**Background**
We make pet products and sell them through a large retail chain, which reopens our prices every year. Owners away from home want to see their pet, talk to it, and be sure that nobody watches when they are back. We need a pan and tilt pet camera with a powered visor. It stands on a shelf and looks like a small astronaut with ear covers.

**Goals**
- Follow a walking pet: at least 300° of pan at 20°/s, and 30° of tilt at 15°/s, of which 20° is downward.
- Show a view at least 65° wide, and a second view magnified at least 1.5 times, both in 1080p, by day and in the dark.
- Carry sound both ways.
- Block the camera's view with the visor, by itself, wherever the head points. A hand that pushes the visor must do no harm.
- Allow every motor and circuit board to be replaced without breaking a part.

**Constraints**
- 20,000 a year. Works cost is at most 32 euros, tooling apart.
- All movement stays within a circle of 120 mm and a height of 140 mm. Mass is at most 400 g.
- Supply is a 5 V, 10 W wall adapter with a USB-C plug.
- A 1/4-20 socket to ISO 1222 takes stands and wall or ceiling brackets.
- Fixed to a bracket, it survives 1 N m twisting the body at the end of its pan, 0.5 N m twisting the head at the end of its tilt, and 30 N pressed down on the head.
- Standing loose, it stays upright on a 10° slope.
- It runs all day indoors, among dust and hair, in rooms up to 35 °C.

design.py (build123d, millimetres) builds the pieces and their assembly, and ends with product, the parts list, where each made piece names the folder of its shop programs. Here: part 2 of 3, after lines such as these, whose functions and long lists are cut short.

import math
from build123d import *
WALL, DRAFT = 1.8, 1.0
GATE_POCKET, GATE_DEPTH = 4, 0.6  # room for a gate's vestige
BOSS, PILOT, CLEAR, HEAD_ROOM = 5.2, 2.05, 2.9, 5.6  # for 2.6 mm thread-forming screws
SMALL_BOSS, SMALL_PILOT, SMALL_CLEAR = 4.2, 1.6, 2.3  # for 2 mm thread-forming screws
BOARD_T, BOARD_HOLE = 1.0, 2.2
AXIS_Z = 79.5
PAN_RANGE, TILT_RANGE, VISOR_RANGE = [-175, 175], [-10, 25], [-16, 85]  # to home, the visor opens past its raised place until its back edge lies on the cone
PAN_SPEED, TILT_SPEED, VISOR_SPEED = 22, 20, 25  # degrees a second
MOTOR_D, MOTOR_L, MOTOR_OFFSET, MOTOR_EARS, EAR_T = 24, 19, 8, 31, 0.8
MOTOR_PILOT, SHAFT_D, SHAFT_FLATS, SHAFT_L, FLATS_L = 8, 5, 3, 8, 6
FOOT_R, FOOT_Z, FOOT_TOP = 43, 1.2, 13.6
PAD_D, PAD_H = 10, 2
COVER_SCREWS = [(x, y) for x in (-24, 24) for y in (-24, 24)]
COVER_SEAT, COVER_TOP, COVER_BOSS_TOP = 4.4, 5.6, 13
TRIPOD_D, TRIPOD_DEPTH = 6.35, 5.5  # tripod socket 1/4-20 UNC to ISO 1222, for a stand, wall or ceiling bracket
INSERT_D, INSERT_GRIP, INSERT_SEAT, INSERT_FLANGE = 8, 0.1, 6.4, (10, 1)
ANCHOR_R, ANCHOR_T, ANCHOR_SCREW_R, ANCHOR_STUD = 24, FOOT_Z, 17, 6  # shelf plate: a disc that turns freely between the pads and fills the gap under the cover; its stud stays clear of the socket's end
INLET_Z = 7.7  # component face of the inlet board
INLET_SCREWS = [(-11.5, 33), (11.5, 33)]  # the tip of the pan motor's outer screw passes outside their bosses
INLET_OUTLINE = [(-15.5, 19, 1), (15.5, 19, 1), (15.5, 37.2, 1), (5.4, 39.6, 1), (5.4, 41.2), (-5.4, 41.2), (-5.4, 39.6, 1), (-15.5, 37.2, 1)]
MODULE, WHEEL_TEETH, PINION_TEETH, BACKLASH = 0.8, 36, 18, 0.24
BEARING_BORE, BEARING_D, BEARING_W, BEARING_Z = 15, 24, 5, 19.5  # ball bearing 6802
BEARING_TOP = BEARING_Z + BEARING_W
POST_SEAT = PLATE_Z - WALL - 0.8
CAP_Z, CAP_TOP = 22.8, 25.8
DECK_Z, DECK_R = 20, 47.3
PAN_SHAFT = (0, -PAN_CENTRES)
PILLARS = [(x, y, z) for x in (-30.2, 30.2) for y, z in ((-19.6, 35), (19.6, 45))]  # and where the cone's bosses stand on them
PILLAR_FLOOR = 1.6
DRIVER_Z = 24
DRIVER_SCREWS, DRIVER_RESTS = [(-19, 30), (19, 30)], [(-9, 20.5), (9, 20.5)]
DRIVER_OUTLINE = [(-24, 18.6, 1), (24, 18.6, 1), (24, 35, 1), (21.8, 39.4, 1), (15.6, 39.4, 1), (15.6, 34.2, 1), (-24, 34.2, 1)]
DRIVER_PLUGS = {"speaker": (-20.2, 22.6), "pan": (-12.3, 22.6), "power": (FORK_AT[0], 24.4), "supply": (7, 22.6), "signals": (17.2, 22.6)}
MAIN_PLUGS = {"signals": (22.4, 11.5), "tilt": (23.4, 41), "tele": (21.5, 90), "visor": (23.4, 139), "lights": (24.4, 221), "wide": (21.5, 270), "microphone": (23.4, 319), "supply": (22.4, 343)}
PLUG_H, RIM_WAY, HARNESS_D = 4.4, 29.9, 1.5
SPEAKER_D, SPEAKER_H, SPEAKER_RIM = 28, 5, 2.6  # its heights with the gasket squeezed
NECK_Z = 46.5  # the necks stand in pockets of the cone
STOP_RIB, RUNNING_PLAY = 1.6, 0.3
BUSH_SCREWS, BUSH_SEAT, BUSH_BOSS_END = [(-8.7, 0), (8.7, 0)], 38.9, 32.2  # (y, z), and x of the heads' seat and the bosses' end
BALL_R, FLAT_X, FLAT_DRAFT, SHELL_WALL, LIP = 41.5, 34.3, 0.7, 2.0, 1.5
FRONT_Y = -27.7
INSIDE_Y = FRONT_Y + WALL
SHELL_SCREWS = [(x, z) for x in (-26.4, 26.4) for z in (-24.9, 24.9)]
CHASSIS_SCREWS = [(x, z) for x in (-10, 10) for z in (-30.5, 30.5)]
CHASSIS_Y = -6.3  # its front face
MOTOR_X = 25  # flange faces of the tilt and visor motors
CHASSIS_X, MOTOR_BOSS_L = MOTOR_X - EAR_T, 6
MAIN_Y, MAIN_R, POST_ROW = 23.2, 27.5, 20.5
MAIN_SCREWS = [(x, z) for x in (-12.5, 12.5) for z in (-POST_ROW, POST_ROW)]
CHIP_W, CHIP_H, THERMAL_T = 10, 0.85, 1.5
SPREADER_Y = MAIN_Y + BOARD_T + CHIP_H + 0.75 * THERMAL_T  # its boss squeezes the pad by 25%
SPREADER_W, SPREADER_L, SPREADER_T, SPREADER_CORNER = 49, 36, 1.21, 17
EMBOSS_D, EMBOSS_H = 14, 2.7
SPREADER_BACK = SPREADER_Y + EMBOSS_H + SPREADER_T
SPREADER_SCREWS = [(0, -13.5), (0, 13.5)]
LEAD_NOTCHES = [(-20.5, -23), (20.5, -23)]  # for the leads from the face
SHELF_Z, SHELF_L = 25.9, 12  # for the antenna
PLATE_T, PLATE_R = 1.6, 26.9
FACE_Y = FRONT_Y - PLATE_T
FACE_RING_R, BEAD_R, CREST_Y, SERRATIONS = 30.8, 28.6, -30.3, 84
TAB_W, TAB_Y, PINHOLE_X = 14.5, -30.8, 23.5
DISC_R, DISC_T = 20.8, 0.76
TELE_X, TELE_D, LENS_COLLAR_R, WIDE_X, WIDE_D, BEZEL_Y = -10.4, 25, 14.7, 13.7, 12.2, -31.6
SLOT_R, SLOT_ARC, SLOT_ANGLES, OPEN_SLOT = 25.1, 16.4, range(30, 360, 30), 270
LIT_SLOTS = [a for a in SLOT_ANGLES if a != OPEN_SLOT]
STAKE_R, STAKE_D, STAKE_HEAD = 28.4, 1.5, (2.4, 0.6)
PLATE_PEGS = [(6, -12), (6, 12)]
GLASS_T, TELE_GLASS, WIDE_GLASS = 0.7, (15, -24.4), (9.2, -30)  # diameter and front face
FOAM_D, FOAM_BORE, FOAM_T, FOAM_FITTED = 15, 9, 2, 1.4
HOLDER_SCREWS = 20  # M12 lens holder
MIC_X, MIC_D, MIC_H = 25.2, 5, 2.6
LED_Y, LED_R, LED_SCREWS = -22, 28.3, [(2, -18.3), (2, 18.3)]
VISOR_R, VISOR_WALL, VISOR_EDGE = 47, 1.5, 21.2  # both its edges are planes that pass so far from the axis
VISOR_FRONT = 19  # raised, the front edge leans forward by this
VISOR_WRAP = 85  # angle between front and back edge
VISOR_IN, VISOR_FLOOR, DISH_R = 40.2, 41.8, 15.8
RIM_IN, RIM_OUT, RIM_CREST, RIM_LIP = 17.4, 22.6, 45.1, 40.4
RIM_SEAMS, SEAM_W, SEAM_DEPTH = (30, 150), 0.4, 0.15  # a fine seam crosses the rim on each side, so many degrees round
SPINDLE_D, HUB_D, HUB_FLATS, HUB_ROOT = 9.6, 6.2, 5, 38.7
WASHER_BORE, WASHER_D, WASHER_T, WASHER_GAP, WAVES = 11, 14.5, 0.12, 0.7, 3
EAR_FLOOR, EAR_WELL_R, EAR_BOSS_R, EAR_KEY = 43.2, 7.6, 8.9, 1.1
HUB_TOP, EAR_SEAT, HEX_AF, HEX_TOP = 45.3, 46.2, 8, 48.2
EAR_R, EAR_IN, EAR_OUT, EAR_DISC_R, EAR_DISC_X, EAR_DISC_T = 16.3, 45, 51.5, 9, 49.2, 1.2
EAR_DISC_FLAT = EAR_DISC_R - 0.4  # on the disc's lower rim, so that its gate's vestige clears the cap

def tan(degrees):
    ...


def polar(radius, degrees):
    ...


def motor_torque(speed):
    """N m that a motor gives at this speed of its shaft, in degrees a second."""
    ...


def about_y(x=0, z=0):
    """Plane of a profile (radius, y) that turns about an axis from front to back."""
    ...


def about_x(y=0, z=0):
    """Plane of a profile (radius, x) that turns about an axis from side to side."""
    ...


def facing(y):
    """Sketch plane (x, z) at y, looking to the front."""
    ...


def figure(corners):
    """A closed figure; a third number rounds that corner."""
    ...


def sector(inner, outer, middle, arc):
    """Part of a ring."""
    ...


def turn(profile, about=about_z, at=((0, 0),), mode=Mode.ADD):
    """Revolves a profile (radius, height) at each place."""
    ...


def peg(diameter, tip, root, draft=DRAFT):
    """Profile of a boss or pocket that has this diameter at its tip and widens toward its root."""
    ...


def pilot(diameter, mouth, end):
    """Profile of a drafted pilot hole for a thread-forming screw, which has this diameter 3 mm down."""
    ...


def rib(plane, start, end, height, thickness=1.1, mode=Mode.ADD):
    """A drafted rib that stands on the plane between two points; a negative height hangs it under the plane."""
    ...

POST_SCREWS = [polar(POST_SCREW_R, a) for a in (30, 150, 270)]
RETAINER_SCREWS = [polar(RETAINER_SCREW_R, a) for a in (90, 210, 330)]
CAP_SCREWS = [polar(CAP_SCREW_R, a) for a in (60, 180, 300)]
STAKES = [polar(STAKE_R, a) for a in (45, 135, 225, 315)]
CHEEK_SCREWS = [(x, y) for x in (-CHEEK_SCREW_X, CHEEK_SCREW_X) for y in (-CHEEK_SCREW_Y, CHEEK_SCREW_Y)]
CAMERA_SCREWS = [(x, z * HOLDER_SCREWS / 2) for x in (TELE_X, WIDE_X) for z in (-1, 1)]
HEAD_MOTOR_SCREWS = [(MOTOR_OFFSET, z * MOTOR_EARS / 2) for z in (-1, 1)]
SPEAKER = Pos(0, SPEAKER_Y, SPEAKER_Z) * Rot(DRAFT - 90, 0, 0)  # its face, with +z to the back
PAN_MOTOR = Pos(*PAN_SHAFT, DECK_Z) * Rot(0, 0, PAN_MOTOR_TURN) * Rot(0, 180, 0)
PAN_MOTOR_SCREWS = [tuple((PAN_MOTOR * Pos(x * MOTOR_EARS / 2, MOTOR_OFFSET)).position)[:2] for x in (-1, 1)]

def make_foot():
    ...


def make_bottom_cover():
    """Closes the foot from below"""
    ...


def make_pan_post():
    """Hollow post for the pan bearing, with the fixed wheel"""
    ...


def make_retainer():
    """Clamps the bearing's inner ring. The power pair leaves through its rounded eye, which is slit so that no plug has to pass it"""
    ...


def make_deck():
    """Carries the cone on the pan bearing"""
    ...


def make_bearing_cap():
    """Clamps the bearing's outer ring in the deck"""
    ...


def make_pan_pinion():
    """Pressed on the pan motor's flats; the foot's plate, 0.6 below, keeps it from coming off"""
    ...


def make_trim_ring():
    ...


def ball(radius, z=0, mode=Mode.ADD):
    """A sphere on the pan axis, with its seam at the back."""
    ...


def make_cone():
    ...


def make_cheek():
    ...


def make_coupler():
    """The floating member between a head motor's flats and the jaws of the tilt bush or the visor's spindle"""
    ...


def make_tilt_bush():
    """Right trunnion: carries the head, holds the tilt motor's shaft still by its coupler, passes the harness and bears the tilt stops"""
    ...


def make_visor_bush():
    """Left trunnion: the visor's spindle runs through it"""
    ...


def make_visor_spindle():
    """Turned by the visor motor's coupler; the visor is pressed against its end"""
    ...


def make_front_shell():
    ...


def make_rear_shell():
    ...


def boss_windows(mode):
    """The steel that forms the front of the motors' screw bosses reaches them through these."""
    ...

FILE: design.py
def make_chassis():
    """Carries cameras, both head motors, main board and antenna"""
    back, inner, prong = CHASSIS_Y + WALL, CHASSIS_X - WALL, MOTOR_EARS / 2 + 3.4
    with BuildPart() as side:
        cradle, end = MOTOR_D / 2 + 0.15, MOTOR_OFFSET + 3.4
        with BuildSketch(Plane.YZ.offset(inner)):
            add(figure([(back, -prong - 0.3), (end, -prong, 2), (end, prong, 2), (back, prong + 0.3)]))
            with Locations((MOTOR_OFFSET, 0)):
                Circle(cradle, mode=Mode.SUBTRACT)
            Polygon((MOTOR_OFFSET, -cradle), (end, -cradle - 0.3), (end, cradle + 0.3), (MOTOR_OFFSET, cradle), align=None, mode=Mode.SUBTRACT)
        extrude(amount=WALL)
        extrude(figure([(inner, back), (inner + 0.25, end), (inner, end)]), 25, both=True, mode=Mode.SUBTRACT)
    with BuildPart() as chassis:
        with BuildSketch(facing(back)):
            corner = [(CHASSIS_X, prong + 0.5), (13.4, 34.6, 4)]
            add(figure([*corner, *[(-c[0], *c[1:]) for c in corner[::-1]], *[(-c[0], -c[1], *c[2:]) for c in corner], *[(c[0], -c[1], *c[2:]) for c in corner[::-1]]]))
            # window for the cameras' flexes, and open notches for the leads from the face
            with Locations(((TELE_X + WIDE_X) / 2, 0)):
                RectangleRounded(36, 11, 2, mode=Mode.SUBTRACT)
            with Locations(*LEAD_NOTCHES):
                Circle(2.6, mode=Mode.SUBTRACT)
            with Locations(*CAMERA_SCREWS):
                Circle(SMALL_CLEAR / 2, mode=Mode.SUBTRACT)
            with Locations(*CHASSIS_SCREWS):
                Circle(CLEAR / 2, mode=Mode.SUBTRACT)
        extrude(amount=WALL)
        add([side.part, side.part.mirror(Plane.YZ)])
        boss_windows(Mode.SUBTRACT)
        for s in (-1, 1):
            turn(peg(BOSS - 0.04, s * (CHASSIS_X - MOTOR_BOSS_L), s * (CHASSIS_X - 1), 0), about_x, HEAD_MOTOR_SCREWS)
            turn(pilot(PILOT, s * CHASSIS_X, s * (CHASSIS_X - MOTOR_BOSS_L)), about_x, HEAD_MOTOR_SCREWS, Mode.SUBTRACT)
        # cups that find the front shell's bosses
        turn([(2.7, CHASSIS_Y), (3.7, CHASSIS_Y), (3.7, CHASSIS_Y - 1), (2.85, CHASSIS_Y - 1)], about_y, CHASSIS_SCREWS[::3])
        for z in (-POST_ROW, POST_ROW):
            rib(facing(back), (MAIN_SCREWS[0][0], z), (MAIN_SCREWS[-1][0], z), -12)
        shelf = figure([(back, SHELF_Z - 1.4), (back + SHELF_L, SHELF_Z - 1.25), (back + SHELF_L, SHELF_Z - SHELF_L * tan(0.6)), (back, SHELF_Z)])
        extrude(Plane.YZ * shelf, 13, both=True)
        extrude(figure([(12.8, back + SHELF_L), (13, back), (13, back + SHELF_L)]).moved(Pos(0, 0, SHELF_Z)), 1.5, both=True, mode=Mode.SUBTRACT)
        extrude(figure([(-12.8, back + SHELF_L), (-13, back), (-13, back + SHELF_L)]).moved(Pos(0, 0, SHELF_Z)), 1.5, both=True, mode=Mode.SUBTRACT)
        turn(peg(4.7, MAIN_Y, back, 0.6), about_y, MAIN_SCREWS)
        turn(peg(2.6, MAIN_Y - 7.4, CHASSIS_Y, 0.6), about_y, MAIN_SCREWS, Mode.SUBTRACT)
        turn(pilot(SMALL_PILOT, MAIN_Y, MAIN_Y - 7.4), about_y, MAIN_SCREWS, Mode.SUBTRACT)
    return chassis.part


def make_heat_spreader():
    """Screwed into the rear shell, between its vents; the embossed boss meets the processor's pad as the head is closed"""
    top = EMBOSS_D / 2
    with BuildPart() as spreader:
        with BuildSketch():
            RectangleRounded(SPREADER_W, SPREADER_L, SPREADER_CORNER)
            with Locations(*SPREADER_SCREWS):
                Circle(SMALL_CLEAR / 2, mode=Mode.SUBTRACT)
        extrude(amount=SPREADER_T)
        for base, mode in ((SPREADER_T, Mode.ADD), (0, Mode.SUBTRACT)):
            turn([(0, base), (top + EMBOSS_H, base), (top, base + EMBOSS_H), (0, base + EMBOSS_H)], mode=mode)
    return spreader.part


# ---------------------------------------------------------------- face
def make_face_plate():
    collar = BEZEL_Y + 0.7
    with BuildPart() as plate:
        with BuildSketch(facing(FRONT_Y)):
            Circle(PLATE_R)
            for a in SLOT_ANGLES:
                add(sector(SLOT_R, PLATE_R + 1, a, SLOT_ARC), mode=Mode.SUBTRACT)
            with Locations((WIDE_X, 0)):
                Circle(WIDE_D / 2 + 0.12, mode=Mode.SUBTRACT)
            with Locations((PINHOLE_X + 0.3, 0)):
                Circle(0.8, mode=Mode.SUBTRACT)
        extrude(amount=PLATE_T)
        turn([(0, FACE_Y), (LENS_COLLAR_R - 0.05, FACE_Y), (LENS_COLLAR_R - 0.4, collar, 0.9), (0, collar)], about_y, [(TELE_X, 0)])
        turn(peg(TELE_D + 0.3, FRONT_Y, collar), about_y, [(TELE_X, 0)], Mode.SUBTRACT)
        turn([(0, FRONT_Y), (1, FRONT_Y), (1, INSIDE_Y - 0.5), (0.7, INSIDE_Y - 0.2), (0, INSIDE_Y - 0.2)], about_y, PLATE_PEGS)
    return plate.part


def make_face_ring(staked=True):
    """The serrated ring with the tab round the small lens. Its four pegs are staked inside the front shell."""
    inner, foot = PLATE_R + 0.2, FRONT_Y - 0.6
    with BuildPart() as groove:
        low, high = Vector(FACE_RING_R, foot, 0), Vector(BEAD_R, CREST_Y, 0)
        across = Plane(high, (0, 0, 1), low - high)
        vee = figure([(-1.05, -0.4), (1.05, -0.4), (0.2, 0.7), (-0.2, 0.7)])
        extrude(across.offset(-1) * (vee if across.y_dir.Y > 0 else vee.rotate(Axis.Z, 180)), 5.5)
        split(bisect_by=Plane.YZ.offset(BEAD_R))
    with BuildPart() as ring:
        turn([(inner, FRONT_Y), (FACE_RING_R, FRONT_Y), (FACE_RING_R, foot), (BEAD_R, CREST_Y, 1), (inner + 0.05, CREST_Y, 0.8)], about_y)
        add([groove.part.rotate(Axis.Y, 360 * (k + 0.5) / SERRATIONS) for k in range(3, SERRATIONS - 3)], mode=Mode.SUBTRACT)
        with BuildSketch(facing(FACE_Y)):
            with Locations((WIDE_X + 10, 0)):
                SlotCenterToCenter(20, TAB_W)
            Circle(BEAD_R - 0.5, mode=Mode.INTERSECT)
        extrude(amount=FACE_Y - TAB_Y)
        chamfer(ring.faces().sort_by(Axis.Y)[0].edges(), 0.35)
        turn(peg(WIDE_D + 0.26, FACE_Y, TAB_Y, 0), about_y, [(WIDE_X, 0)], Mode.SUBTRACT)
        turn(peg(1, FACE_Y, TAB_Y, 0), about_y, [(PINHOLE_X, 0)], Mode.SUBTRACT)
        # pocket under the tab for the face plate's gate
        with BuildSketch(facing(FRONT_Y)):
            with Locations((inner, 0)):
                RectangleRounded(2 * GATE_DEPTH, GATE_POCKET, 0.4)
        extrude(amount=PLATE_T, mode=Mode.SUBTRACT)
        head, height = STAKE_HEAD
        turn(peg(STAKE_D, FRONT_Y, INSIDE_Y + (0 if staked else height * (head / STAKE_D) ** 2), 0), about_y, STAKES)
        if staked:
            turn(peg(head, INSIDE_Y, INSIDE_Y + height, 0), about_y, STAKES)
    return ring.part


def make_brushed_disc():
    with BuildPart() as disc:
        with BuildSketch() as blank:
            Circle(DISC_R)
            with Locations((TELE_X, 0)):
                Circle(LENS_COLLAR_R + 0.05, mode=Mode.SUBTRACT)
            with Locations((WIDE_X + 10, 0)):
                SlotCenterToCenter(20, TAB_W + 0.2, mode=Mode.SUBTRACT)
            fillet([v for v in blank.vertices() if abs(math.hypot(v.X, v.Y) - DISC_R) < 0.01], 0.4)
        extrude(amount=DISC_T)
    return disc.part


def make_light_guide():
    """Ten lugs fill the face's slots; three feet stand on the LED board."""
    back, outer = INSIDE_Y + 1.3, PLATE_R - 0.1
    with BuildPart() as guide:
        with BuildSketch(facing(back)):
            add(sector(21.8, outer, 180, 324))
            add(sector(SLOT_R - 0.3, outer + 1, OPEN_SLOT, SLOT_ARC + 2), mode=Mode.SUBTRACT)
        extrude(amount=back - INSIDE_Y)
        for a in LIT_SLOTS:
            loft([facing(INSIDE_Y) * sector(SLOT_R + 0.13, outer - 0.02, a, SLOT_ARC - 0.7), facing(FACE_Y + 0.15) * sector(SLOT_R + 0.18, outer - 0.07, a, SLOT_ARC - 0.95)])
        turn(peg(1.8, LED_Y, back), about_y, [polar(23.2, a) for a in (45, 165, 285)])
    return guide.part


def make_tele_surround():
    rim, (glass, seat) = TELE_D / 2, TELE_GLASS
    with BuildPart() as surround:
        turn([(rim - 0.8, BEZEL_Y), (rim + 0.04, BEZEL_Y, 0.35), (rim - 0.02, FRONT_Y - 0.3), (rim - 0.3, FRONT_Y), (10.3, FRONT_Y), (9.9, INSIDE_Y), (8.8, seat + 1.2),
              (glass / 2 + 0.2, seat + 1.2), (glass / 2 + 0.1, seat), (6, seat), (6.4, seat - 1.1), (7.7, seat - 1.1), (8.3, -27.2), (8.8, -27.2), (9.4, -29), (10.8, -29)], about_y)
    return surround.part


def make_wide_surround():
    rim, (glass, seat) = WIDE_D / 2, WIDE_GLASS
    with BuildPart() as surround:
        turn([(rim - 0.8, BEZEL_Y), (rim + 0.03, BEZEL_Y, 0.35), (rim - 0.03, FRONT_Y - 0.3), (rim - 0.3, FRONT_Y), (glass / 2 + 0.2, FRONT_Y), (glass / 2 + 0.1, seat),
              (4, seat), (4.5, seat - 0.8), (4.9, seat - 0.9)], about_y)
    return surround.part


def make_foam_ring():
    """Keeps dust off a lens"""
    with BuildPart() as ring:
        with BuildSketch():
            Circle(FOAM_D / 2)
            Circle(FOAM_BORE / 2, mode=Mode.SUBTRACT)
        extrude(amount=FOAM_T)
    return ring.part


# ---------------------------------------------------------------- visor and ears
def visor_side():
    """The visor as seen along its axis: two straight edges, joined round the pivot."""
    drop, reach = VISOR_EDGE / math.cos(math.radians(VISOR_WRAP / 2)), 80
    top = reach * tan(VISOR_WRAP / 2) - drop
    return Plane.YZ * figure([(0, -drop, VISOR_EDGE), (reach, top), (reach, 60), (-reach, 60), (-reach, top)])


def visor_room(grow=0):
    """The room inside the visor: a dome, with flat sides at the pivots so that it draws off its core."""
    radius, flat, depth = VISOR_R - VISOR_WALL + grow, VISOR_IN + grow, 30
    with BuildPart() as room:
        with BuildSketch() as dome:
            with BuildLine():
                CenterArc((0, 0), radius, 0, 90)
                Polyline((0, radius), (0, -depth), (radius + depth * tan(0.6), -depth), (radius, 0))
            make_face()
        room.pending_faces.clear()
        turn(dome.sketch, lambda x, y: Plane.YZ)
        flat += depth * tan(0.6)
        corner = [(flat, 21.6, 27), (flat - 40 * tan(31.5), 61.6)]
        plan = figure([*corner, *[(-c[0], *c[1:]) for c in corner[::-1]], *[(-c[0], -c[1], *c[2:]) for c in corner], *[(c[0], -c[1], *c[2:]) for c in corner[::-1]]])
        extrude(Plane.XY.offset(-depth) * plan, 80, taper=0.6, mode=Mode.INTERSECT)
    return room.part


def make_visor():
    """With its crown on +z."""
    hole = (HUB_D + RUNNING_PLAY) / 2
    with BuildPart() as visor:
        ball(VISOR_R)
        extrude(visor_side(), 60, both=True, mode=Mode.INTERSECT)
        add(visor_room(), mode=Mode.SUBTRACT)
        # dished seats under the ear caps
        for s in (-1, 1):
            turn([(0, s * 39), (hole, s * 39), (hole, s * (VISOR_FLOOR - 0.3)), (hole + 0.3, s * VISOR_FLOOR), (DISH_R - 1.2, s * VISOR_FLOOR, 1),
                  (DISH_R + 1.2, s * VISOR_R), (0, s * VISOR_R)], about_x, mode=Mode.SUBTRACT)
            # a ring centres the ear cap, and its two gaps key it
            with BuildSketch(Plane.YZ.offset(s * VISOR_FLOOR)):
                Circle(EAR_BOSS_R + 1.3)
                Circle(EAR_BOSS_R + 0.1, mode=Mode.SUBTRACT)
                Rectangle(EAR_KEY + 0.3, 2 * DISH_R, mode=Mode.SUBTRACT)
            extrude(amount=s * 1.5)
    return visor.part


def make_visor_rim():
    """A half ring round +z on the visor's front edge, whose tails curl round the pivots."""
    seat, edge = VISOR_R + 0.05, VISOR_EDGE + 0.05
    with BuildSketch(Plane.XZ) as section:
        with BuildLine():
            bed = RadiusArc((math.sqrt(seat**2 - RIM_IN**2), RIM_IN), (math.sqrt(seat**2 - edge**2), edge), -40)
            lip = Polyline(bed @ 1, (RIM_LIP, edge), (RIM_LIP + 0.1, RIM_OUT), (RIM_LIP + 1, RIM_OUT))
            crown = TangentArc(lip @ 1, (RIM_CREST, RIM_IN + 1), tangent=(1, 0))
            ThreePointArc(crown @ 1, (RIM_CREST - 0.3, RIM_IN + 0.28), bed @ 0)
        make_face()
    with BuildSketch(Plane.XZ) as seam_section:
        add(figure([(RIM_LIP + 0.6, RIM_IN + 1.4), (RIM_CREST + 1, RIM_IN + 1.4), (RIM_CREST + 1, RIM_OUT + 1), (RIM_LIP + 0.6, RIM_OUT + 1)]))
        with BuildLine():
            floor = TangentArc((RIM_LIP + 1, RIM_OUT - SEAM_DEPTH), (RIM_CREST - SEAM_DEPTH, RIM_IN + 1), tangent=(1, 0))
            Polyline(floor @ 1, (RIM_LIP, RIM_IN + 1), (RIM_LIP, RIM_OUT - SEAM_DEPTH), floor @ 0)
        make_face(mode=Mode.SUBTRACT)
    with BuildPart() as rim:
        revolve(section.sketch, Axis.Z, 180)
        revolve(section.sketch, Axis.X, VISOR_WRAP)
        revolve(section.sketch.mirror(Plane.YZ), Axis.X, VISOR_WRAP)
        for a in RIM_SEAMS:
            extrude(seam_section.sketch.rotate(Axis.Z, a), SEAM_W / 2, both=True, mode=Mode.SUBTRACT)
    return rim.part


def make_visor_hub():
    """Pivot pin of the visor. Its collar seats and centres the wave washer; it is held by its hexagon while its screw is driven"""
    collar, spigot, rim = EAR_FLOOR + WASHER_GAP, WASHER_BORE / 2 - 0.15, WASHER_D / 2
    with BuildPart() as hub:
        turn([(0, HUB_ROOT), (HUB_D / 2 - 0.3, HUB_ROOT), (HUB_D / 2, HUB_ROOT + 0.3), (HUB_D / 2, collar - 0.3), (spigot, collar - 0.3), (spigot, collar), (rim, collar), (rim, HUB_TOP), (0, HUB_TOP)], about_x)
        with BuildSketch(Plane.YZ.offset(HUB_TOP)):
            RegularPolygon(HEX_AF / 2, 6, major_radius=False)
        extrude(amount=HEX_TOP - HUB_TOP)
        turn(peg(4.8, EAR_SEAT, HEX_TOP), about_x, mode=Mode.SUBTRACT)
        turn(peg(SMALL_CLEAR, HUB_ROOT, EAR_SEAT, 0), about_x, mode=Mode.SUBTRACT)
        with BuildSketch(Plane.YZ.offset(HUB_ROOT)):
            with GridLocations(1, HUB_FLATS + 2, 1, 2):
                Rectangle(HUB_D, 2)
        extrude(amount=VISOR_IN + 0.15 - HUB_ROOT, mode=Mode.SUBTRACT)
    return hub.part


def make_ear_cap():
    """Keyed and cemented to the visor, so that it turns with it, on the safe side of the clutch. The hub goes in through its well."""
    seat, under, hole = EAR_DISC_R + 0.1, EAR_DISC_X - 1.3, HUB_D / 2 + 0.3
    with BuildPart() as cap:
        turn([(EAR_R - 1.6, EAR_IN), (EAR_R + 0.02, EAR_IN, 0.5), (EAR_R - 0.25, EAR_OUT, 2.4), (seat + 1.5, EAR_OUT, 1), (seat, EAR_OUT - 0.9), (seat, EAR_DISC_X),
              (EAR_WELL_R + 0.1, EAR_DISC_X), (EAR_WELL_R, EAR_FLOOR), (hole, EAR_FLOOR), (hole, VISOR_FLOOR), (EAR_BOSS_R - 0.3, VISOR_FLOOR), (EAR_BOSS_R, VISOR_FLOOR + 0.3),
              (EAR_BOSS_R + 0.1, under), (seat + 1.3, under), (seat + 2, EAR_OUT - 1.6), (EAR_R - 1.8, EAR_OUT - 1.6, 0.9)], about_x)
        for s in (-1, 1):  # keys
            keys = [(under, 0.1), (VISOR_FLOOR + 0.2, 0)]
            loft([Plane.YZ.offset(x) * figure([(i * (EAR_KEY / 2 + more), s * z) for i, z in ((-1, EAR_WELL_R + 0.5), (1, EAR_WELL_R + 0.5), (1, seat + 1 + more), (-1, seat + 1 + more))]) for x, more in keys])
    return cap.part


def make_ear_disc():
    """Inset in the ear cap, over the hub and its screw."""
    top, spigot = EAR_DISC_X + EAR_DISC_T, EAR_WELL_R - 0.02
    with BuildPart() as disc:
        turn([(0, top), (EAR_DISC_R, top, 0.4), (EAR_DISC_R, EAR_DISC_X), (spigot, EAR_DISC_X), (spigot - 0.15, EAR_DISC_X - 1), (spigot - 1.1, EAR_DISC_X - 1), (spigot - 1.15, EAR_DISC_X), (0, EAR_DISC_X)], about_x)
        split(bisect_by=Plane.XY.offset(-EAR_DISC_FLAT))
    return disc.part


# ---------------------------------------------------------------- circuit boards, bare
def make_inlet_board():
    with BuildPart() as board:
        with BuildSketch():
            add(figure(INLET_OUTLINE))
            with Locations(*INLET_SCREWS):
                Circle(BOARD_HOLE / 2, mode=Mode.SUBTRACT)
        extrude(amount=BOARD_T)
    return board.part


def make_driver_board():
    with BuildPart() as board:
        with BuildSketch():
            add(figure(DRIVER_OUTLINE))
            with Locations(*DRIVER_SCREWS):
                Circle(BOARD_HOLE / 2, mode=Mode.SUBTRACT)
        extrude(amount=BOARD_T)
    return board.part


def make_main_board():
    with BuildPart() as board:
        with BuildSketch():
            Circle(MAIN_R)
            with Locations(*MAIN_SCREWS):
                Circle(BOARD_HOLE / 2, mode=Mode.SUBTRACT)
        extrude(amount=BOARD_T)
    return board.part


def make_led_board():
    with BuildPart() as board:
        with BuildSketch():
            Circle(LED_R)
            with Locations((TELE_X, 0)):
                Circle(FOAM_D / 2 + 0.7, mode=Mode.SUBTRACT)
            with Locations((WIDE_X + 15, 0)):
                SlotCenterToCenter(30, FOAM_D + 1.4, mode=Mode.SUBTRACT)
            with Locations(*LED_SCREWS):
                Circle(BOARD_HOLE / 2, mode=Mode.SUBTRACT)
        extrude(amount=BOARD_T)
    return board.part


# ---------------------------------------------------------------- bought parts
def make_stepper_case():
    """24BYJ48, with its shaft on +z and its flange on z = 0"""
    with BuildPart() as case:
        turn([(0, 0), (MOTOR_D / 2, 0), (MOTOR_D / 2, -MOTOR_L, 0.8), (0, -MOTOR_L)], at=[(0, MOTOR_OFFSET)])
        with BuildSketch():
            with Locations((0, MOTOR_OFFSET)):
                SlotCenterToCenter(MOTOR_EARS, 6)
                with GridLocations(MOTOR_EARS, 1, 2, 1):
                    Circle(1.5, mode=Mode.SUBTRACT)
        extrude(amount=-EAR_T)
        with BuildSketch(Plane.XY.offset(-3)):  # cover over the leads
            with Locations((0, MOTOR_OFFSET + 11.2)):
                RectangleRounded(12, 6, 1)
        extrude(amount=-15)
        turn(peg(MOTOR_PILOT - 0.05, 1.5, 0, 0))
        turn(peg(SHAFT_D + 0.06, -3, 1.5, 0), mode=Mode.SUBTRACT)
    return case.part


def make_stepper_shaft():
    with BuildPart() as shaft:
        turn([(0, -2.95), (SHAFT_D / 2, -2.95), (SHAFT_D / 2, SHAFT_L - 0.3), (SHAFT_D / 2 - 0.3, SHAFT_L), (0, SHAFT_L)])
        with BuildSketch(Plane.XY.offset(SHAFT_L)):
            with GridLocations(SHAFT_FLATS + 2, 1, 2, 1):
                Rectangle(2, SHAFT_D)
        extrude(amount=-FLATS_L, mode=Mode.SUBTRACT)
    return shaft.part


def make_camera(lens, side):
    """Sensor board, M12 x 0.5 holder with its filter switch on that side, and lens; lens is the barrel's profile from its shoulder to the axis."""
    board, holder = CHASSIS_Y - 1, CHASSIS_Y - 7.5
    ears = [(0, z * HOLDER_SCREWS / 2) for z in (-1, 1)]
    with BuildPart() as camera:
        with BuildSketch(facing(CHASSIS_Y)):
            RectangleRounded(20, 25.4, 1.5)
        extrude(amount=1)
        with BuildSketch(facing(board)):
            RectangleRounded(16, 16, 1)
            SlotCenterToCenter(HOLDER_SCREWS, 4.6, rotation=90)
            with Locations((side * 8, 0)):
                RectangleRounded(8, 9, 1)
        extrude(amount=board - holder)
        turn([(0, holder), (7.4, holder), (7.4, holder - 3.5), (6, holder - 3.5), (6, holder - 5), (7, holder - 5), *lens], about_y)
        with BuildSketch(facing(CHASSIS_Y)):  # socket for the flex
            Rectangle(4, 9)
        extrude(amount=-1.2)
        turn(peg(SMALL_CLEAR, CHASSIS_Y, board, 0), about_y, ears, Mode.SUBTRACT)
        turn(peg(SMALL_PILOT, board, holder, 0), about_y, ears, Mode.SUBTRACT)
    return camera.part


def make_tele_camera():
    front = TELE_GLASS[1] + GLASS_T + FOAM_FITTED
    return make_camera([(7, front), (4.2, front), (3.6, front + 0.7), (2, front + 0.1, 5), (0, front + 0.1)], -1)


def make_wide_camera():
    shoulder, front = INSIDE_Y + FOAM_FITTED, WIDE_GLASS[1] + GLASS_T + 0.4
    return make_camera([(7, shoulder), (4.3, shoulder), (4.3, front), (3, front), (2.6, front + 0.6), (1.4, front + 0.1, 3), (0, front + 0.1)], 1)


def make_round(profile):
    """A bought part that is a plain body of revolution about z."""
    with BuildPart() as part:
        turn(profile)
    return part.part


def make_block(length, width, height):
    with BuildPart() as part:
        Box(length, width, height, align=(Align.CENTER, Align.CENTER, Align.MIN))
    return part.part


def make_tripod_insert():
    """Knurled and blind. It is pressed in from inside, so that the stand's screw draws its flange onto the boss"""
    (flange, height), radius = INSERT_FLANGE, INSERT_D / 2
    with BuildPart() as insert:
        turn([(0, FOOT_Z), (radius - 0.3, FOOT_Z), (radius, FOOT_Z + 0.3), (radius, INSERT_SEAT), (flange / 2, INSERT_SEAT), (flange / 2, INSERT_SEAT + height, 0.5), (0, INSERT_SEAT + height)])
        turn(peg(TRIPOD_D, FOOT_Z, FOOT_Z + TRIPOD_DEPTH, 0), mode=Mode.SUBTRACT)
    return insert.part


def make_shelf_plate():
    """Screwed to the shelf; the foot is turned down onto its stud, so that the camera can't be tipped off"""
    radius = TRIPOD_D / 2
    with BuildPart() as plate:
        with BuildSketch():
            Circle(ANCHOR_R)
        extrude(amount=ANCHOR_T)
        turn([(0, 0), (radius, 0), (radius, ANCHOR_STUD - 0.6), (radius - 0.6, ANCHOR_STUD), (0, ANCHOR_STUD)])
        # countersunk holes for 3 mm wood screws
        turn([(0, 0), (3.1 - ANCHOR_T, 0), (3.1, ANCHOR_T), (0, ANCHOR_T)], at=[polar(ANCHOR_SCREW_R, a) for a in (90, 210, 330)], mode=Mode.SUBTRACT)
    return plate.part


def make_wave_washer():
    """As fitted: its troughs stand on z = 0, and its crests reach the gap's height."""
    height = lambda a: (WASHER_GAP - WASHER_T) * (1 - math.cos(math.radians(WAVES * a))) / 2
    edges = [Edge.make_spline([(*polar(d / 2, a), height(a)) for a in range(0, 360, 10)], periodic=True) for d in (WASHER_BORE, WASHER_D)]
    with BuildPart() as washer:
        add(Solid.extrude(Face.make_surface_from_curves(*edges), (0, 0, WASHER_T)))
    return washer.part


def make_screw(diameter, length, wafer=False):
    """Thread-forming screw with a cross recess, and a pan head or a thin wafer head."""
    r = diameter / 2
    head, height = (diameter, 0.4 * diameter) if wafer else (0.95 * diameter, 0.83 * diameter)
    with BuildPart() as screw:
        turn([(0, -length), (0.2 * r, -length), (r, 0.8 * diameter - length), (r, 0), (head, 0), (head, 0.58 * height), (0.68 * head, height), (0, height)])
        with BuildSketch(Plane.XY.offset(height)):
            Rectangle(1.1 * diameter, 0.25 * diameter)
            Rectangle(0.25 * diameter, 1.1 * diameter)
        extrude(amount=-0.6 * height, mode=Mode.SUBTRACT)
    return screw.part


def cable(diameter, finish, *points):
    """A lead through (body, x, y, z), its corners bent to over three diameters. On the head, z counts from the tilt axis."""
    spots = [Vector(x, y, z + AXIS_Z * (body == "head")) for body, x, y, z in points]
    ways = [(b - a).normalized() for a, b in zip(spots, spots[1:])]
    through = [(points[0][0], spots[0], ways[0])]
    for (body, *_), corner, before, after in zip(points[1:], spots[1:], ways, ways[1:]):
        lead = max(3.2 * diameter, 2) * tan(before.get_angle(after) / 2)
        through += [(body, corner - before * lead, before), (body, corner + after * lead, after)] if lead > 0.05 else [(body, corner, after)]
    through.append((points[-1][0], spots[-1], ways[-1]))
    return {"d": diameter, "finish": finish, "through": [[body, [round(v, 2) for v in spot], [round(v, 3) for v in way]] for body, spot, way in through]}


def copies(name, first, last):
    return [f"{name}-{k}" for k in range(first, last + 1)]


def put(names, way, travel=30):
    return {"put": [names] if isinstance(names, str) else names, "from": way, "travel": travel}


if __name__ == "__main__":
    HEAD = Pos(0, 0, AXIS_Z)
    LEFT = Rot(0, 0, 180)
    DOWN, BACK, RIGHT = Rot(0, 180, 0), Rot(-90, 0, 0), Rot(0, 90, 0)  # turn +z that way
    CROWN = VISOR_WRAP / 2 + VISOR_FRONT - 90  # the raised visor's crown leans back by this
    TILT_MOTOR, VISOR_MOTOR = (HEAD * Rot(0, a, 0) * Pos(MOTOR_X, 0, 0) * RIGHT for a in (0, 180))
    PINION = Pos(*PAN_SHAFT, DECK_Z - SHAFT_L)
    VISOR = HEAD * Rot(CROWN, 0, 0)

    def in_head(x, z, y):
        """Lays a flat piece in the head with its underside at y and its top to the back."""
        return HEAD * Pos(x, y, z) * BACK

    cheek, coupler, foam_ring, visor_hub, ear_cap, ear_disc = make_cheek(), make_coupler(), make_foam_ring(), make_visor_hub(), make_ear_cap(), make_ear_disc()
    stepper_case, stepper_shaft = make_stepper_case(), make_stepper_shaft()
    board_screw, clamp_screw, screw, ear_screw = (make_screw(*size) for size in ((2, 5), (2, 8), (2.6, 8), (2, 12)))
    pad = make_round([(0, 0), (PAD_D / 2, 0), (0.42 * PAD_D, -PAD_H), (0, -PAD_H)])
    inner_ring = make_round([(BEARING_BORE / 2, 0), (8.95, 0), (8.95, BEARING_W), (BEARING_BORE / 2, BEARING_W)])
    outer_ring = make_round([(9, 0.3), (10.7, 0.3), (10.7, 0), (BEARING_D / 2, 0), (BEARING_D / 2, BEARING_W), (10.7, BEARING_W), (10.7, BEARING_W - 0.3), (9, BEARING_W - 0.3)])
    bush_screw = make_screw(2, 6, wafer=True)
    speaker = make_round([(0, -SPEAKER_H), (7.5, -SPEAKER_H), (7.5, -3), (SPEAKER_D / 2, -2.4), (SPEAKER_D / 2, 0), (12.4, 0), (12.4, -0.8), (5, -1.8), (0, -1)])
    microphone = make_round([(0, 0.6), (1.2, 0.6), (1.2, 0), (MIC_D / 2, 0), (MIC_D / 2, MIC_H), (0, MIC_H)])
    tele_glass, wide_glass = (make_round(peg(d, 0, GLASS_T, 0)) for d, _ in (TELE_GLASS, WIDE_GLASS))

    assembly = Compound(children=[
        Pos() * make_foot(),  # Foot-1
        Pos() * make_bottom_cover(),  # Bottom cover-1
        Pos() * make_tripod_insert(),  # Tripod insert-1
        Pos() * make_shelf_plate(),  # Shelf plate-1
        *[Pos(x, y, PAD_H) * pad for x, y in COVER_SCREWS],  # Pad
        Pos() * make_pan_post(),  # Pan post-1
        Pos(0, 0, BEARING_Z) * inner_ring,  # Bearing inner ring-1
        Pos() * make_retainer(),  # Retainer-1
        Pos(0, 0, INLET_Z + BOARD_T) * DOWN * make_inlet_board(),  # Inlet board-1
        Pos() * make_deck(),  # Deck-1
        Pos(0, 0, BEARING_Z) * outer_ring,  # Bearing outer ring-1
        Pos() * make_bearing_cap(),  # Bearing cap-1
        *[place * stepper_case for place in (PAN_MOTOR, TILT_MOTOR, VISOR_MOTOR)],  # Stepper case
        *[place * stepper_shaft for place in (Pos(*PAN_SHAFT, DECK_Z) * DOWN, TILT_MOTOR, VISOR_MOTOR)],  # Stepper shaft
        PINION * make_pan_pinion(),  # Pan pinion-1
        Pos(0, 0, DRIVER_Z) * make_driver_board(),  # Driver board-1
        Pos() * make_trim_ring(),  # Trim ring-1
        Pos() * make_cone(),  # Cone-1
        SPEAKER * speaker,  # Speaker-1
        *[place * cheek for place in (HEAD, HEAD * LEFT)],  # Cheek
        HEAD * make_tilt_bush(),  # Tilt bush-1
        HEAD * LEFT * make_visor_bush(),  # Visor bush-1
        *[place * coupler for place in (HEAD, HEAD * LEFT)],  # Coupler
        HEAD * make_front_shell(),  # Front shell-1
        HEAD * make_rear_shell(),  # Rear shell-1
        HEAD * make_face_plate(),  # Face plate-1
        HEAD * make_face_ring(),  # Face ring-1
        in_head(0, 0, FACE_Y - DISC_T) * make_brushed_disc(),  # Brushed disc-1
        HEAD * make_light_guide(),  # Light guide-1
        HEAD * Pos(TELE_X, 0, 0) * make_tele_surround(),  # Tele surround-1
        HEAD * Pos(WIDE_X, 0, 0) * make_wide_surround(),  # Wide surround-1
        in_head(TELE_X, 0, TELE_GLASS[1]) * tele_glass,  # Tele window-1
        in_head(WIDE_X, 0, WIDE_GLASS[1]) * wide_glass,  # Wide window-1
        *[in_head(x, 0, y) * foam_ring for x, y in ((TELE_X, TELE_GLASS[1] + GLASS_T), (WIDE_X, INSIDE_Y))],  # Foam ring
        in_head(MIC_X, 0, INSIDE_Y) * microphone,  # Microphone-1
        in_head(0, 0, LED_Y) * make_led_board(),  # LED board-1
        HEAD * make_chassis(),  # Chassis-1
        HEAD * Pos(TELE_X, 0, 0) * make_tele_camera(),  # Tele camera-1
        HEAD * Pos(WIDE_X, 0, 0) * make_wide_camera(),  # Wide camera-1
        HEAD * Pos(0, CHASSIS_Y + WALL, SHELF_Z) * Rot(-0.6, 0, 0) * Pos(0, SHELF_L / 2, 0) * make_block(24, 9, 0.3),  # Antenna-1
        in_head(0, 0, MAIN_Y) * make_main_board(),  # Main board-1
        in_head(0, 0, MAIN_Y + BOARD_T) * make_block(CHIP_W, CHIP_W, CHIP_H),  # Processor-1
        in_head(0, 0, SPREADER_Y - THERMAL_T) * make_block(CHIP_W, CHIP_W, THERMAL_T),  # Thermal pad-1
        in_head(0, 0, SPREADER_BACK) * DOWN * make_heat_spreader(),  # Heat spreader-1
        HEAD * LEFT * make_visor_spindle(),  # Visor spindle-1
        VISOR * make_visor(),  # Visor-1
        HEAD * Rot(90 + VISOR_FRONT, 0, 0) * make_visor_rim(),  # Visor rim-1
        HEAD * LEFT * Pos(EAR_FLOOR, 0, 0) * RIGHT * make_wave_washer(),  # Wave washer-1
        *[place * visor_hub for place in (HEAD, HEAD * LEFT)],  # Visor hub
        *[place * ear_cap for place in (VISOR, VISOR * LEFT)],  # Ear cap
        *[place * ear_disc for place in (VISOR, VISOR * LEFT)],  # Ear disc
        *[place * Pos(EAR_SEAT, 0, 0) * RIGHT * ear_screw for place in (HEAD, HEAD * LEFT)],  # Ear screw
        *[Pos(x, y, POST_SEAT) * DOWN * screw for x, y in POST_SCREWS],  # Screw
        *[Pos(x, y, z - PILLAR_FLOOR) * DOWN * screw for x, y, z in PILLARS],  # Screw
        *[Pos(x, y, NECK_Z - WALL) * DOWN * screw for x, y in CHEEK_SCREWS],  # Screw
        *[in_head(x, z, CHASSIS_Y + WALL) * screw for x, z in CHASSIS_SCREWS],  # Screw
        *[in_head(x, z, SHELL_WALL) * screw for x, z in SHELL_SCREWS],  # Screw
        *[Pos(x, y, COVER_SEAT) * DOWN * screw for x, y in COVER_SCREWS],  # Screw
        *[Pos(x, y, DECK_Z + EAR_T) * screw for x, y in PAN_MOTOR_SCREWS],  # Screw
        *[motor * Pos(z, y, 0) * screw for motor in (TILT_MOTOR, VISOR_MOTOR) for y, z in HEAD_MOTOR_SCREWS],  # Screw
        *[place * Pos(BUSH_SEAT, y, z) * RIGHT * bush_screw for place in (HEAD, HEAD * LEFT) for y, z in BUSH_SCREWS],  # Bush screw
        *[Pos(x, y, BEARING_TOP + WALL) * clamp_screw for x, y in RETAINER_SCREWS],  # Clamp screw
        *[Pos(x, y, CAP_TOP) * clamp_screw for x, y in CAP_SCREWS],  # Clamp screw
        *[in_head(x, z, CHASSIS_Y + WALL) * clamp_screw for x, z in CAMERA_SCREWS],  # Clamp screw
        *[in_head(x, z, SPREADER_BACK - SPREADER_T) * DOWN * clamp_screw for x, z in SPREADER_SCREWS],  # Clamp screw
        *[Pos(x, y, INLET_Z) * DOWN * board_screw for x, y in INLET_SCREWS],  # Board screw
        *[Pos(x, y, DRIVER_Z + BOARD_T) * board_screw for x, y in DRIVER_SCREWS],  # Board screw
        *[in_head(x, z, LED_Y + BOARD_T) * board_screw for x, z in LED_SCREWS],  # Board screw
        *[in_head(x, z, MAIN_Y + BOARD_T) * board_screw for x, z in MAIN_SCREWS],  # Board screw
    ])

    WHITE, SILVER, BLACK, NATURAL = "#eef1f3 plastic", "#b4b7c0 paint", "black plastic", "#e9e4d4 plastic"
    STEPPER = "geared stepper motor 24BYJ48, 5 V, 4 phases of 21 ohm, 64:1 gearbox, 0.03 N m"
    made = {
        "Foot": ("ABS", "#555865 plastic"), "Bottom cover": ("ABS", "#555865 plastic"), "Pan post": ("acetal (POM)", NATURAL), "Retainer": ("acetal (POM)", NATURAL),
        "Deck": ("ABS", BLACK), "Bearing cap": ("acetal (POM)", NATURAL), "Pan pinion": ("PA6", NATURAL), "Trim ring": ("ABS", SILVER), "Cone": ("ABS", WHITE),
        "Cheek": ("ABS", WHITE), "Tilt bush": ("acetal (POM)", NATURAL), "Visor bush": ("acetal (POM)", NATURAL), "Visor spindle": ("PA6", NATURAL),
        "Front shell": ("ABS", WHITE), "Rear shell": ("ABS", WHITE), "Chassis": ("PC-ABS", BLACK), "Face plate": ("ABS", WHITE), "Face ring": ("ABS", SILVER),
        "Brushed disc": ("aluminium 5052-H32", "brushed aluminium"), "Light guide": ("PC", "#9fb0c4 plastic"), "Tele surround": ("ABS", BLACK), "Wide surround": ("ABS", BLACK),
        "Foam ring": ("foam", "black foam"), "Heat spreader": ("aluminium 5052-H32", "black anodised aluminium"),
        "Coupler": ("PBT-GF30", BLACK), "Visor": ("PC", BLACK), "Visor rim": ("ABS", SILVER), "Visor hub": ("acetal (POM)", NATURAL),  # the visor's black is carbon black, which stops infrared too
        "Ear cap": ("ABS", WHITE), "Ear disc": ("ABS", "#f08a3c plastic"),
        "Inlet board": ("FR4", "green"), "Driver board": ("FR4", "green"), "Main board": ("FR4", "green"), "LED board": ("FR4", "black"),
    }
    pieces = {name: {"folder": name.lower().replace(" ", "_"), "material": material, "finish": finish} for name, (material, finish) in made.items()}
    pieces["Face ring"]["set"] = True
    pieces |= {
        "Stepper case": {"bought": STEPPER, "material": "steel DC01", "finish": "zinc steel", "grams": 25},
        "Stepper shaft": {"bought": STEPPER, "material": "brass C360", "finish": "brass", "grams": 1.5},
        "Bearing inner ring": {"bought": "BEARING 6802"},
        "Bearing outer ring": {"bought": "BEARING 6802"},
        "Wave washer": {"bought": "wave spring washer 11 x 14.5 x 0.12, three waves, 1.5 free, 10 N/mm", "material": "spring steel", "finish": "blackened steel", "grams": 0.07, "flexible": True},
        "Tripod insert": {"bought": "knurled blind insert with flange, 1/4-20 UNC", "material": "brass C360", "finish": "brass", "grams": 1.4,
                          "threads": [{"male": False, "d": TRIPOD_D, "pitch": 1.27, "from": [0, 0, FOOT_Z], "to": [0, 0, FOOT_Z + TRIPOD_DEPTH]}]},
        "Pad": {"bought": f"FOOT {PAD_D}x{PAD_H}"},
        "Shelf plate": {"bought": "steel disc 48 x 1.2 with welded stud 1/4-20 UNC, and three countersunk wood screws 3 x 16", "material": "steel DC01",
                        "finish": "zinc steel", "grams": 18,
                        "threads": [{"male": True, "d": TRIPOD_D, "pitch": 1.27, "from": [0, 0, ANCHOR_T], "to": [0, 0, ANCHOR_STUD]}]},
        "Tele camera": {"bought": "camera module 1080p, 1/2.8 inch, M12 lens 6 mm, switched IR-cut filter with its driver, 3.3 V 0.25 W", "material": "PC", "finish": BLACK, "grams": 8},
        "Wide camera": {"bought": "camera module 1080p, 1/2.8 inch, M12 lens 3.6 mm, switched IR-cut filter with its driver, 3.3 V 0.25 W", "material": "PC", "finish": BLACK, "grams": 8},
        "Tele window": {"bought": "coated glass disc 15 x 0.7", "material": "glass", "finish": "#14171d glass", "grams": 0.3},
        "Wide window": {"bought": "coated glass disc 9.2 x 0.7", "material": "glass", "finish": "#14171d glass", "grams": 0.1},
        "Microphone": {"bought": "electret microphone 4 x 1.5, 2 V 0.5 mA, in rubber boot", "material": "rubber", "finish": "black rubber", "grams": 0.2},
        "Speaker": {"bought": "speaker 28 mm, 8 ohm 1 W, with foam gasket", "material": "steel DC01", "finish": "zinc steel", "grams": 5.5},
        "Antenna": {"bought": "self-adhesive flexible antenna 2.4 GHz, 24 x 9, with U.FL lead", "material": "PET", "finish": BLACK, "grams": 0.3},
        "Processor": {"bought": "dual-sensor video processor with DDR, QFN 10 x 10, 0.9 W", "material": "bakelite", "finish": BLACK, "grams": 0.3},
        "Thermal pad": {"bought": "self-adhesive thermal pad 10 x 10 x 1.5, 3 W/mK", "material": "silicone", "finish": "#7f9fc0 plastic", "grams": 0.4},
        "Board screw": {"bought": "TAPPING 2x5"},
        "Clamp screw": {"bought": "TAPPING 2x8"},
        "Screw": {"bought": "TAPPING 2.6x8"},
        "Ear screw": {"bought": "TAPPING 2x12"},
        "Bush screw": {"bought": "thread-forming screw 2 x 6, wafer head 4 x 0.8", "material": "cold-heading steel C10C", "finish": "zinc steel", "grams": 0.2,
                       "threads": [{"male": True, "d": 2, "pitch": -0.9, "from": [0, 0, 0], "to": [0, 0, -6]}]},
    }

    PX, NX, PY, NY, PZ, NZ = [1, 0, 0], [-1, 0, 0], [0, 1, 0], [0, -1, 0], [0, 0, 1], [0, 0, -1]
    driver_top, PAN_GEARING = DRIVER_Z + BOARD_T + PLUG_H, WHEEL_TEETH / PINION_TEETH
    MOTOR_WIRES = {k: f"{colour} plastic" for k, colour in enumerate(("red", "orange", "yellow", "pink", "blue"), -2)}  # by their place in the plug
    PAIR = {-0.5: "red plastic", 0.5: BLACK}

    LAMP_WIRES = {-1.5: "red plastic", -0.5: "white plastic", 0.5: BLACK, 1.5: "yellow plastic"}

    def to_main(plug, shift=0, start=17, height=1.8):
        """The last points of a lead that comes round the main board's edge and ends in a plug on its back."""
        radius, angle = MAIN_PLUGS[plug]
        way = [(RIM_WAY, start), (RIM_WAY, MAIN_Y + BOARD_T + height), (radius + 2.5, MAIN_Y + BOARD_T + height)]
        return [("head", *(Rot(0, -angle, 0) * Pos(r, y, shift)).position) for r, y in way]

    def to_driver(plug, shift, over, end=driver_top):
        """The last points of a lead that comes down into a plug on the driver board."""
        x, y = DRIVER_PLUGS[plug]
        return [("body", x + shift, y, z) for z in (over, end)]

    def drive(joint, motor, speed, gearing=1, efficiency=1):
        """Rated: the torque that is left at that speed. Peak: at a standstill."""
        rated, peak = (round(motor_torque(gearing * at) * gearing * efficiency, 3) for at in (speed, 0))
        return {"joint": joint, "by": [f"Stepper case-{motor}", f"Stepper shaft-{motor}"], "rated": rated, "peak": peak, "speed": speed}

    product = {
        "name": "PICKFUN P1 pan and tilt pet camera",
        "yearly": 20000,
        "pieces": pieces,
        "bodies": {
            "foot": ["Foot-1"],
            "body": ["Deck-1", "Bearing outer ring-1", "Bearing cap-1", "Stepper case-1", "Driver board-1", "Trim ring-1", "Cone-1", "Speaker-1", "Cheek-1", "Cheek-2", "Tilt bush-1", "Visor bush-1",
                     "Coupler-1", "Stepper shaft-2", "Visor hub-1", "Ear screw-1", *copies("Screw", 4, 11), *copies("Screw", 24, 25), *copies("Clamp screw", 4, 6),
                     *copies("Board screw", 3, 4), *copies("Bush screw", 1, 4)],
            "pinion": ["Pan pinion-1", "Stepper shaft-1"],
            "head": ["Front shell-1", "Rear shell-1", "Face plate-1", "Face ring-1", "Brushed disc-1", "Light guide-1", "Tele surround-1", "Wide surround-1", "Tele window-1", "Wide window-1",
                     "Foam ring-1", "Foam ring-2", "Microphone-1", "LED board-1", "Chassis-1", "Tele camera-1", "Wide camera-1", "Antenna-1", "Main board-1", "Processor-1", "Thermal pad-1",
                     "Heat spreader-1", "Stepper case-2", "Stepper case-3", *copies("Screw", 12, 19), *copies("Screw", 26, 29),
                     *copies("Clamp screw", 7, 12), *copies("Board screw", 5, 10)],
            "visor": ["Visor-1", "Visor rim-1", "Ear cap-1", "Ear cap-2", "Ear disc-1", "Ear disc-2", "Visor spindle-1", "Coupler-2", "Stepper shaft-3", "Wave washer-1", "Visor hub-2", "Ear screw-2"],
        },
        "joins": [
            *[[f"Pad-{k}", "Bottom cover-1", "glue"] for k in (1, 2, 3, 4)],
            ["Pan pinion-1", "Stepper shaft-1", "press"], ["Tripod insert-1", "Bottom cover-1", "press"],
            ["Bearing inner ring-1", "Pan post-1", "press"], ["Bearing outer ring-1", "Deck-1", "press"],
            ["Face ring-1", "Front shell-1", "stake"], ["Face plate-1", "Front shell-1", "glue"], ["Brushed disc-1", "Face plate-1", "glue"],
            ["Tele surround-1", "Front shell-1", "glue"], ["Wide surround-1", "Front shell-1", "glue"], ["Tele window-1", "Tele surround-1", "glue"], ["Wide window-1", "Wide surround-1", "glue"],
            ["Foam ring-1", "Tele window-1", "glue"], ["Foam ring-2", "Front shell-1", "glue"], ["Microphone-1", "Front shell-1", "press"],
            ["Antenna-1", "Chassis-1", "glue"], ["Processor-1", "Main board-1", "solder"], ["Thermal pad-1", "Processor-1", "glue"],
            ["Visor rim-1", "Visor-1", "glue"], ["Ear cap-1", "Visor-1", "glue"], ["Ear cap-2", "Visor-1", "glue"], ["Ear disc-1", "Ear cap-1", "glue"], ["Ear disc-2", "Ear cap-2", "glue"],
        ],
        "joints": [
            {"name": "pan", "type": "hinge", "on": "foot", "moves": "body", "at": [0, 0, BEARING_Z + BEARING_W / 2], "axis": PZ, "range": PAN_RANGE},
            {"name": "pan motor", "type": "hinge", "on": "body", "moves": "pinion", "at": [*PAN_SHAFT, DECK_Z], "axis": PZ},
            {"name": "tilt", "type": "hinge", "on": "body", "moves": "head", "at": [0, 0, AXIS_Z], "axis": PX, "range": TILT_RANGE},
            {"name": "visor", "type": "hinge", "on": "body", "moves": "visor", "at": [0, 0, AXIS_Z], "axis": PX, "range": VISOR_RANGE},
        ],
        "couples": [{"follows": "pan motor", "drive": "pan", "ratio": PAN_GEARING, "between": ["Pan pinion-1", "Pan post-1"]}],
        "stops": [*[{"joint": "pan", "at": end, "between": ["Deck-1", "Foot-1"]} for end in PAN_RANGE],
                  *[{"joint": "tilt", "at": end, "between": ["Front shell-1", "Tilt bush-1"]} for end in TILT_RANGE],
                  {"joint": "visor", "at": VISOR_RANGE[0], "between": ["Visor-1", "Cone-1"]}],
        # The controller ramps each motor up to its speed. There the pan has 0.029 N m for 0.005 of drag, the tilt 0.025 for 0.012 (its own weight, the visor's and the journals),
        # and the visor 0.023 for 0.006.
        "drives": [drive("pan", 1, PAN_SPEED, PAN_GEARING, 0.9), drive("tilt", 2, TILT_SPEED), drive("visor", 3, VISOR_SPEED) | {"with": "tilt"}],
        "tools": [{"on": "Tele surround-1", "at": [TELE_X, BEZEL_Y, AXIS_Z], "payload_kg": 0}],
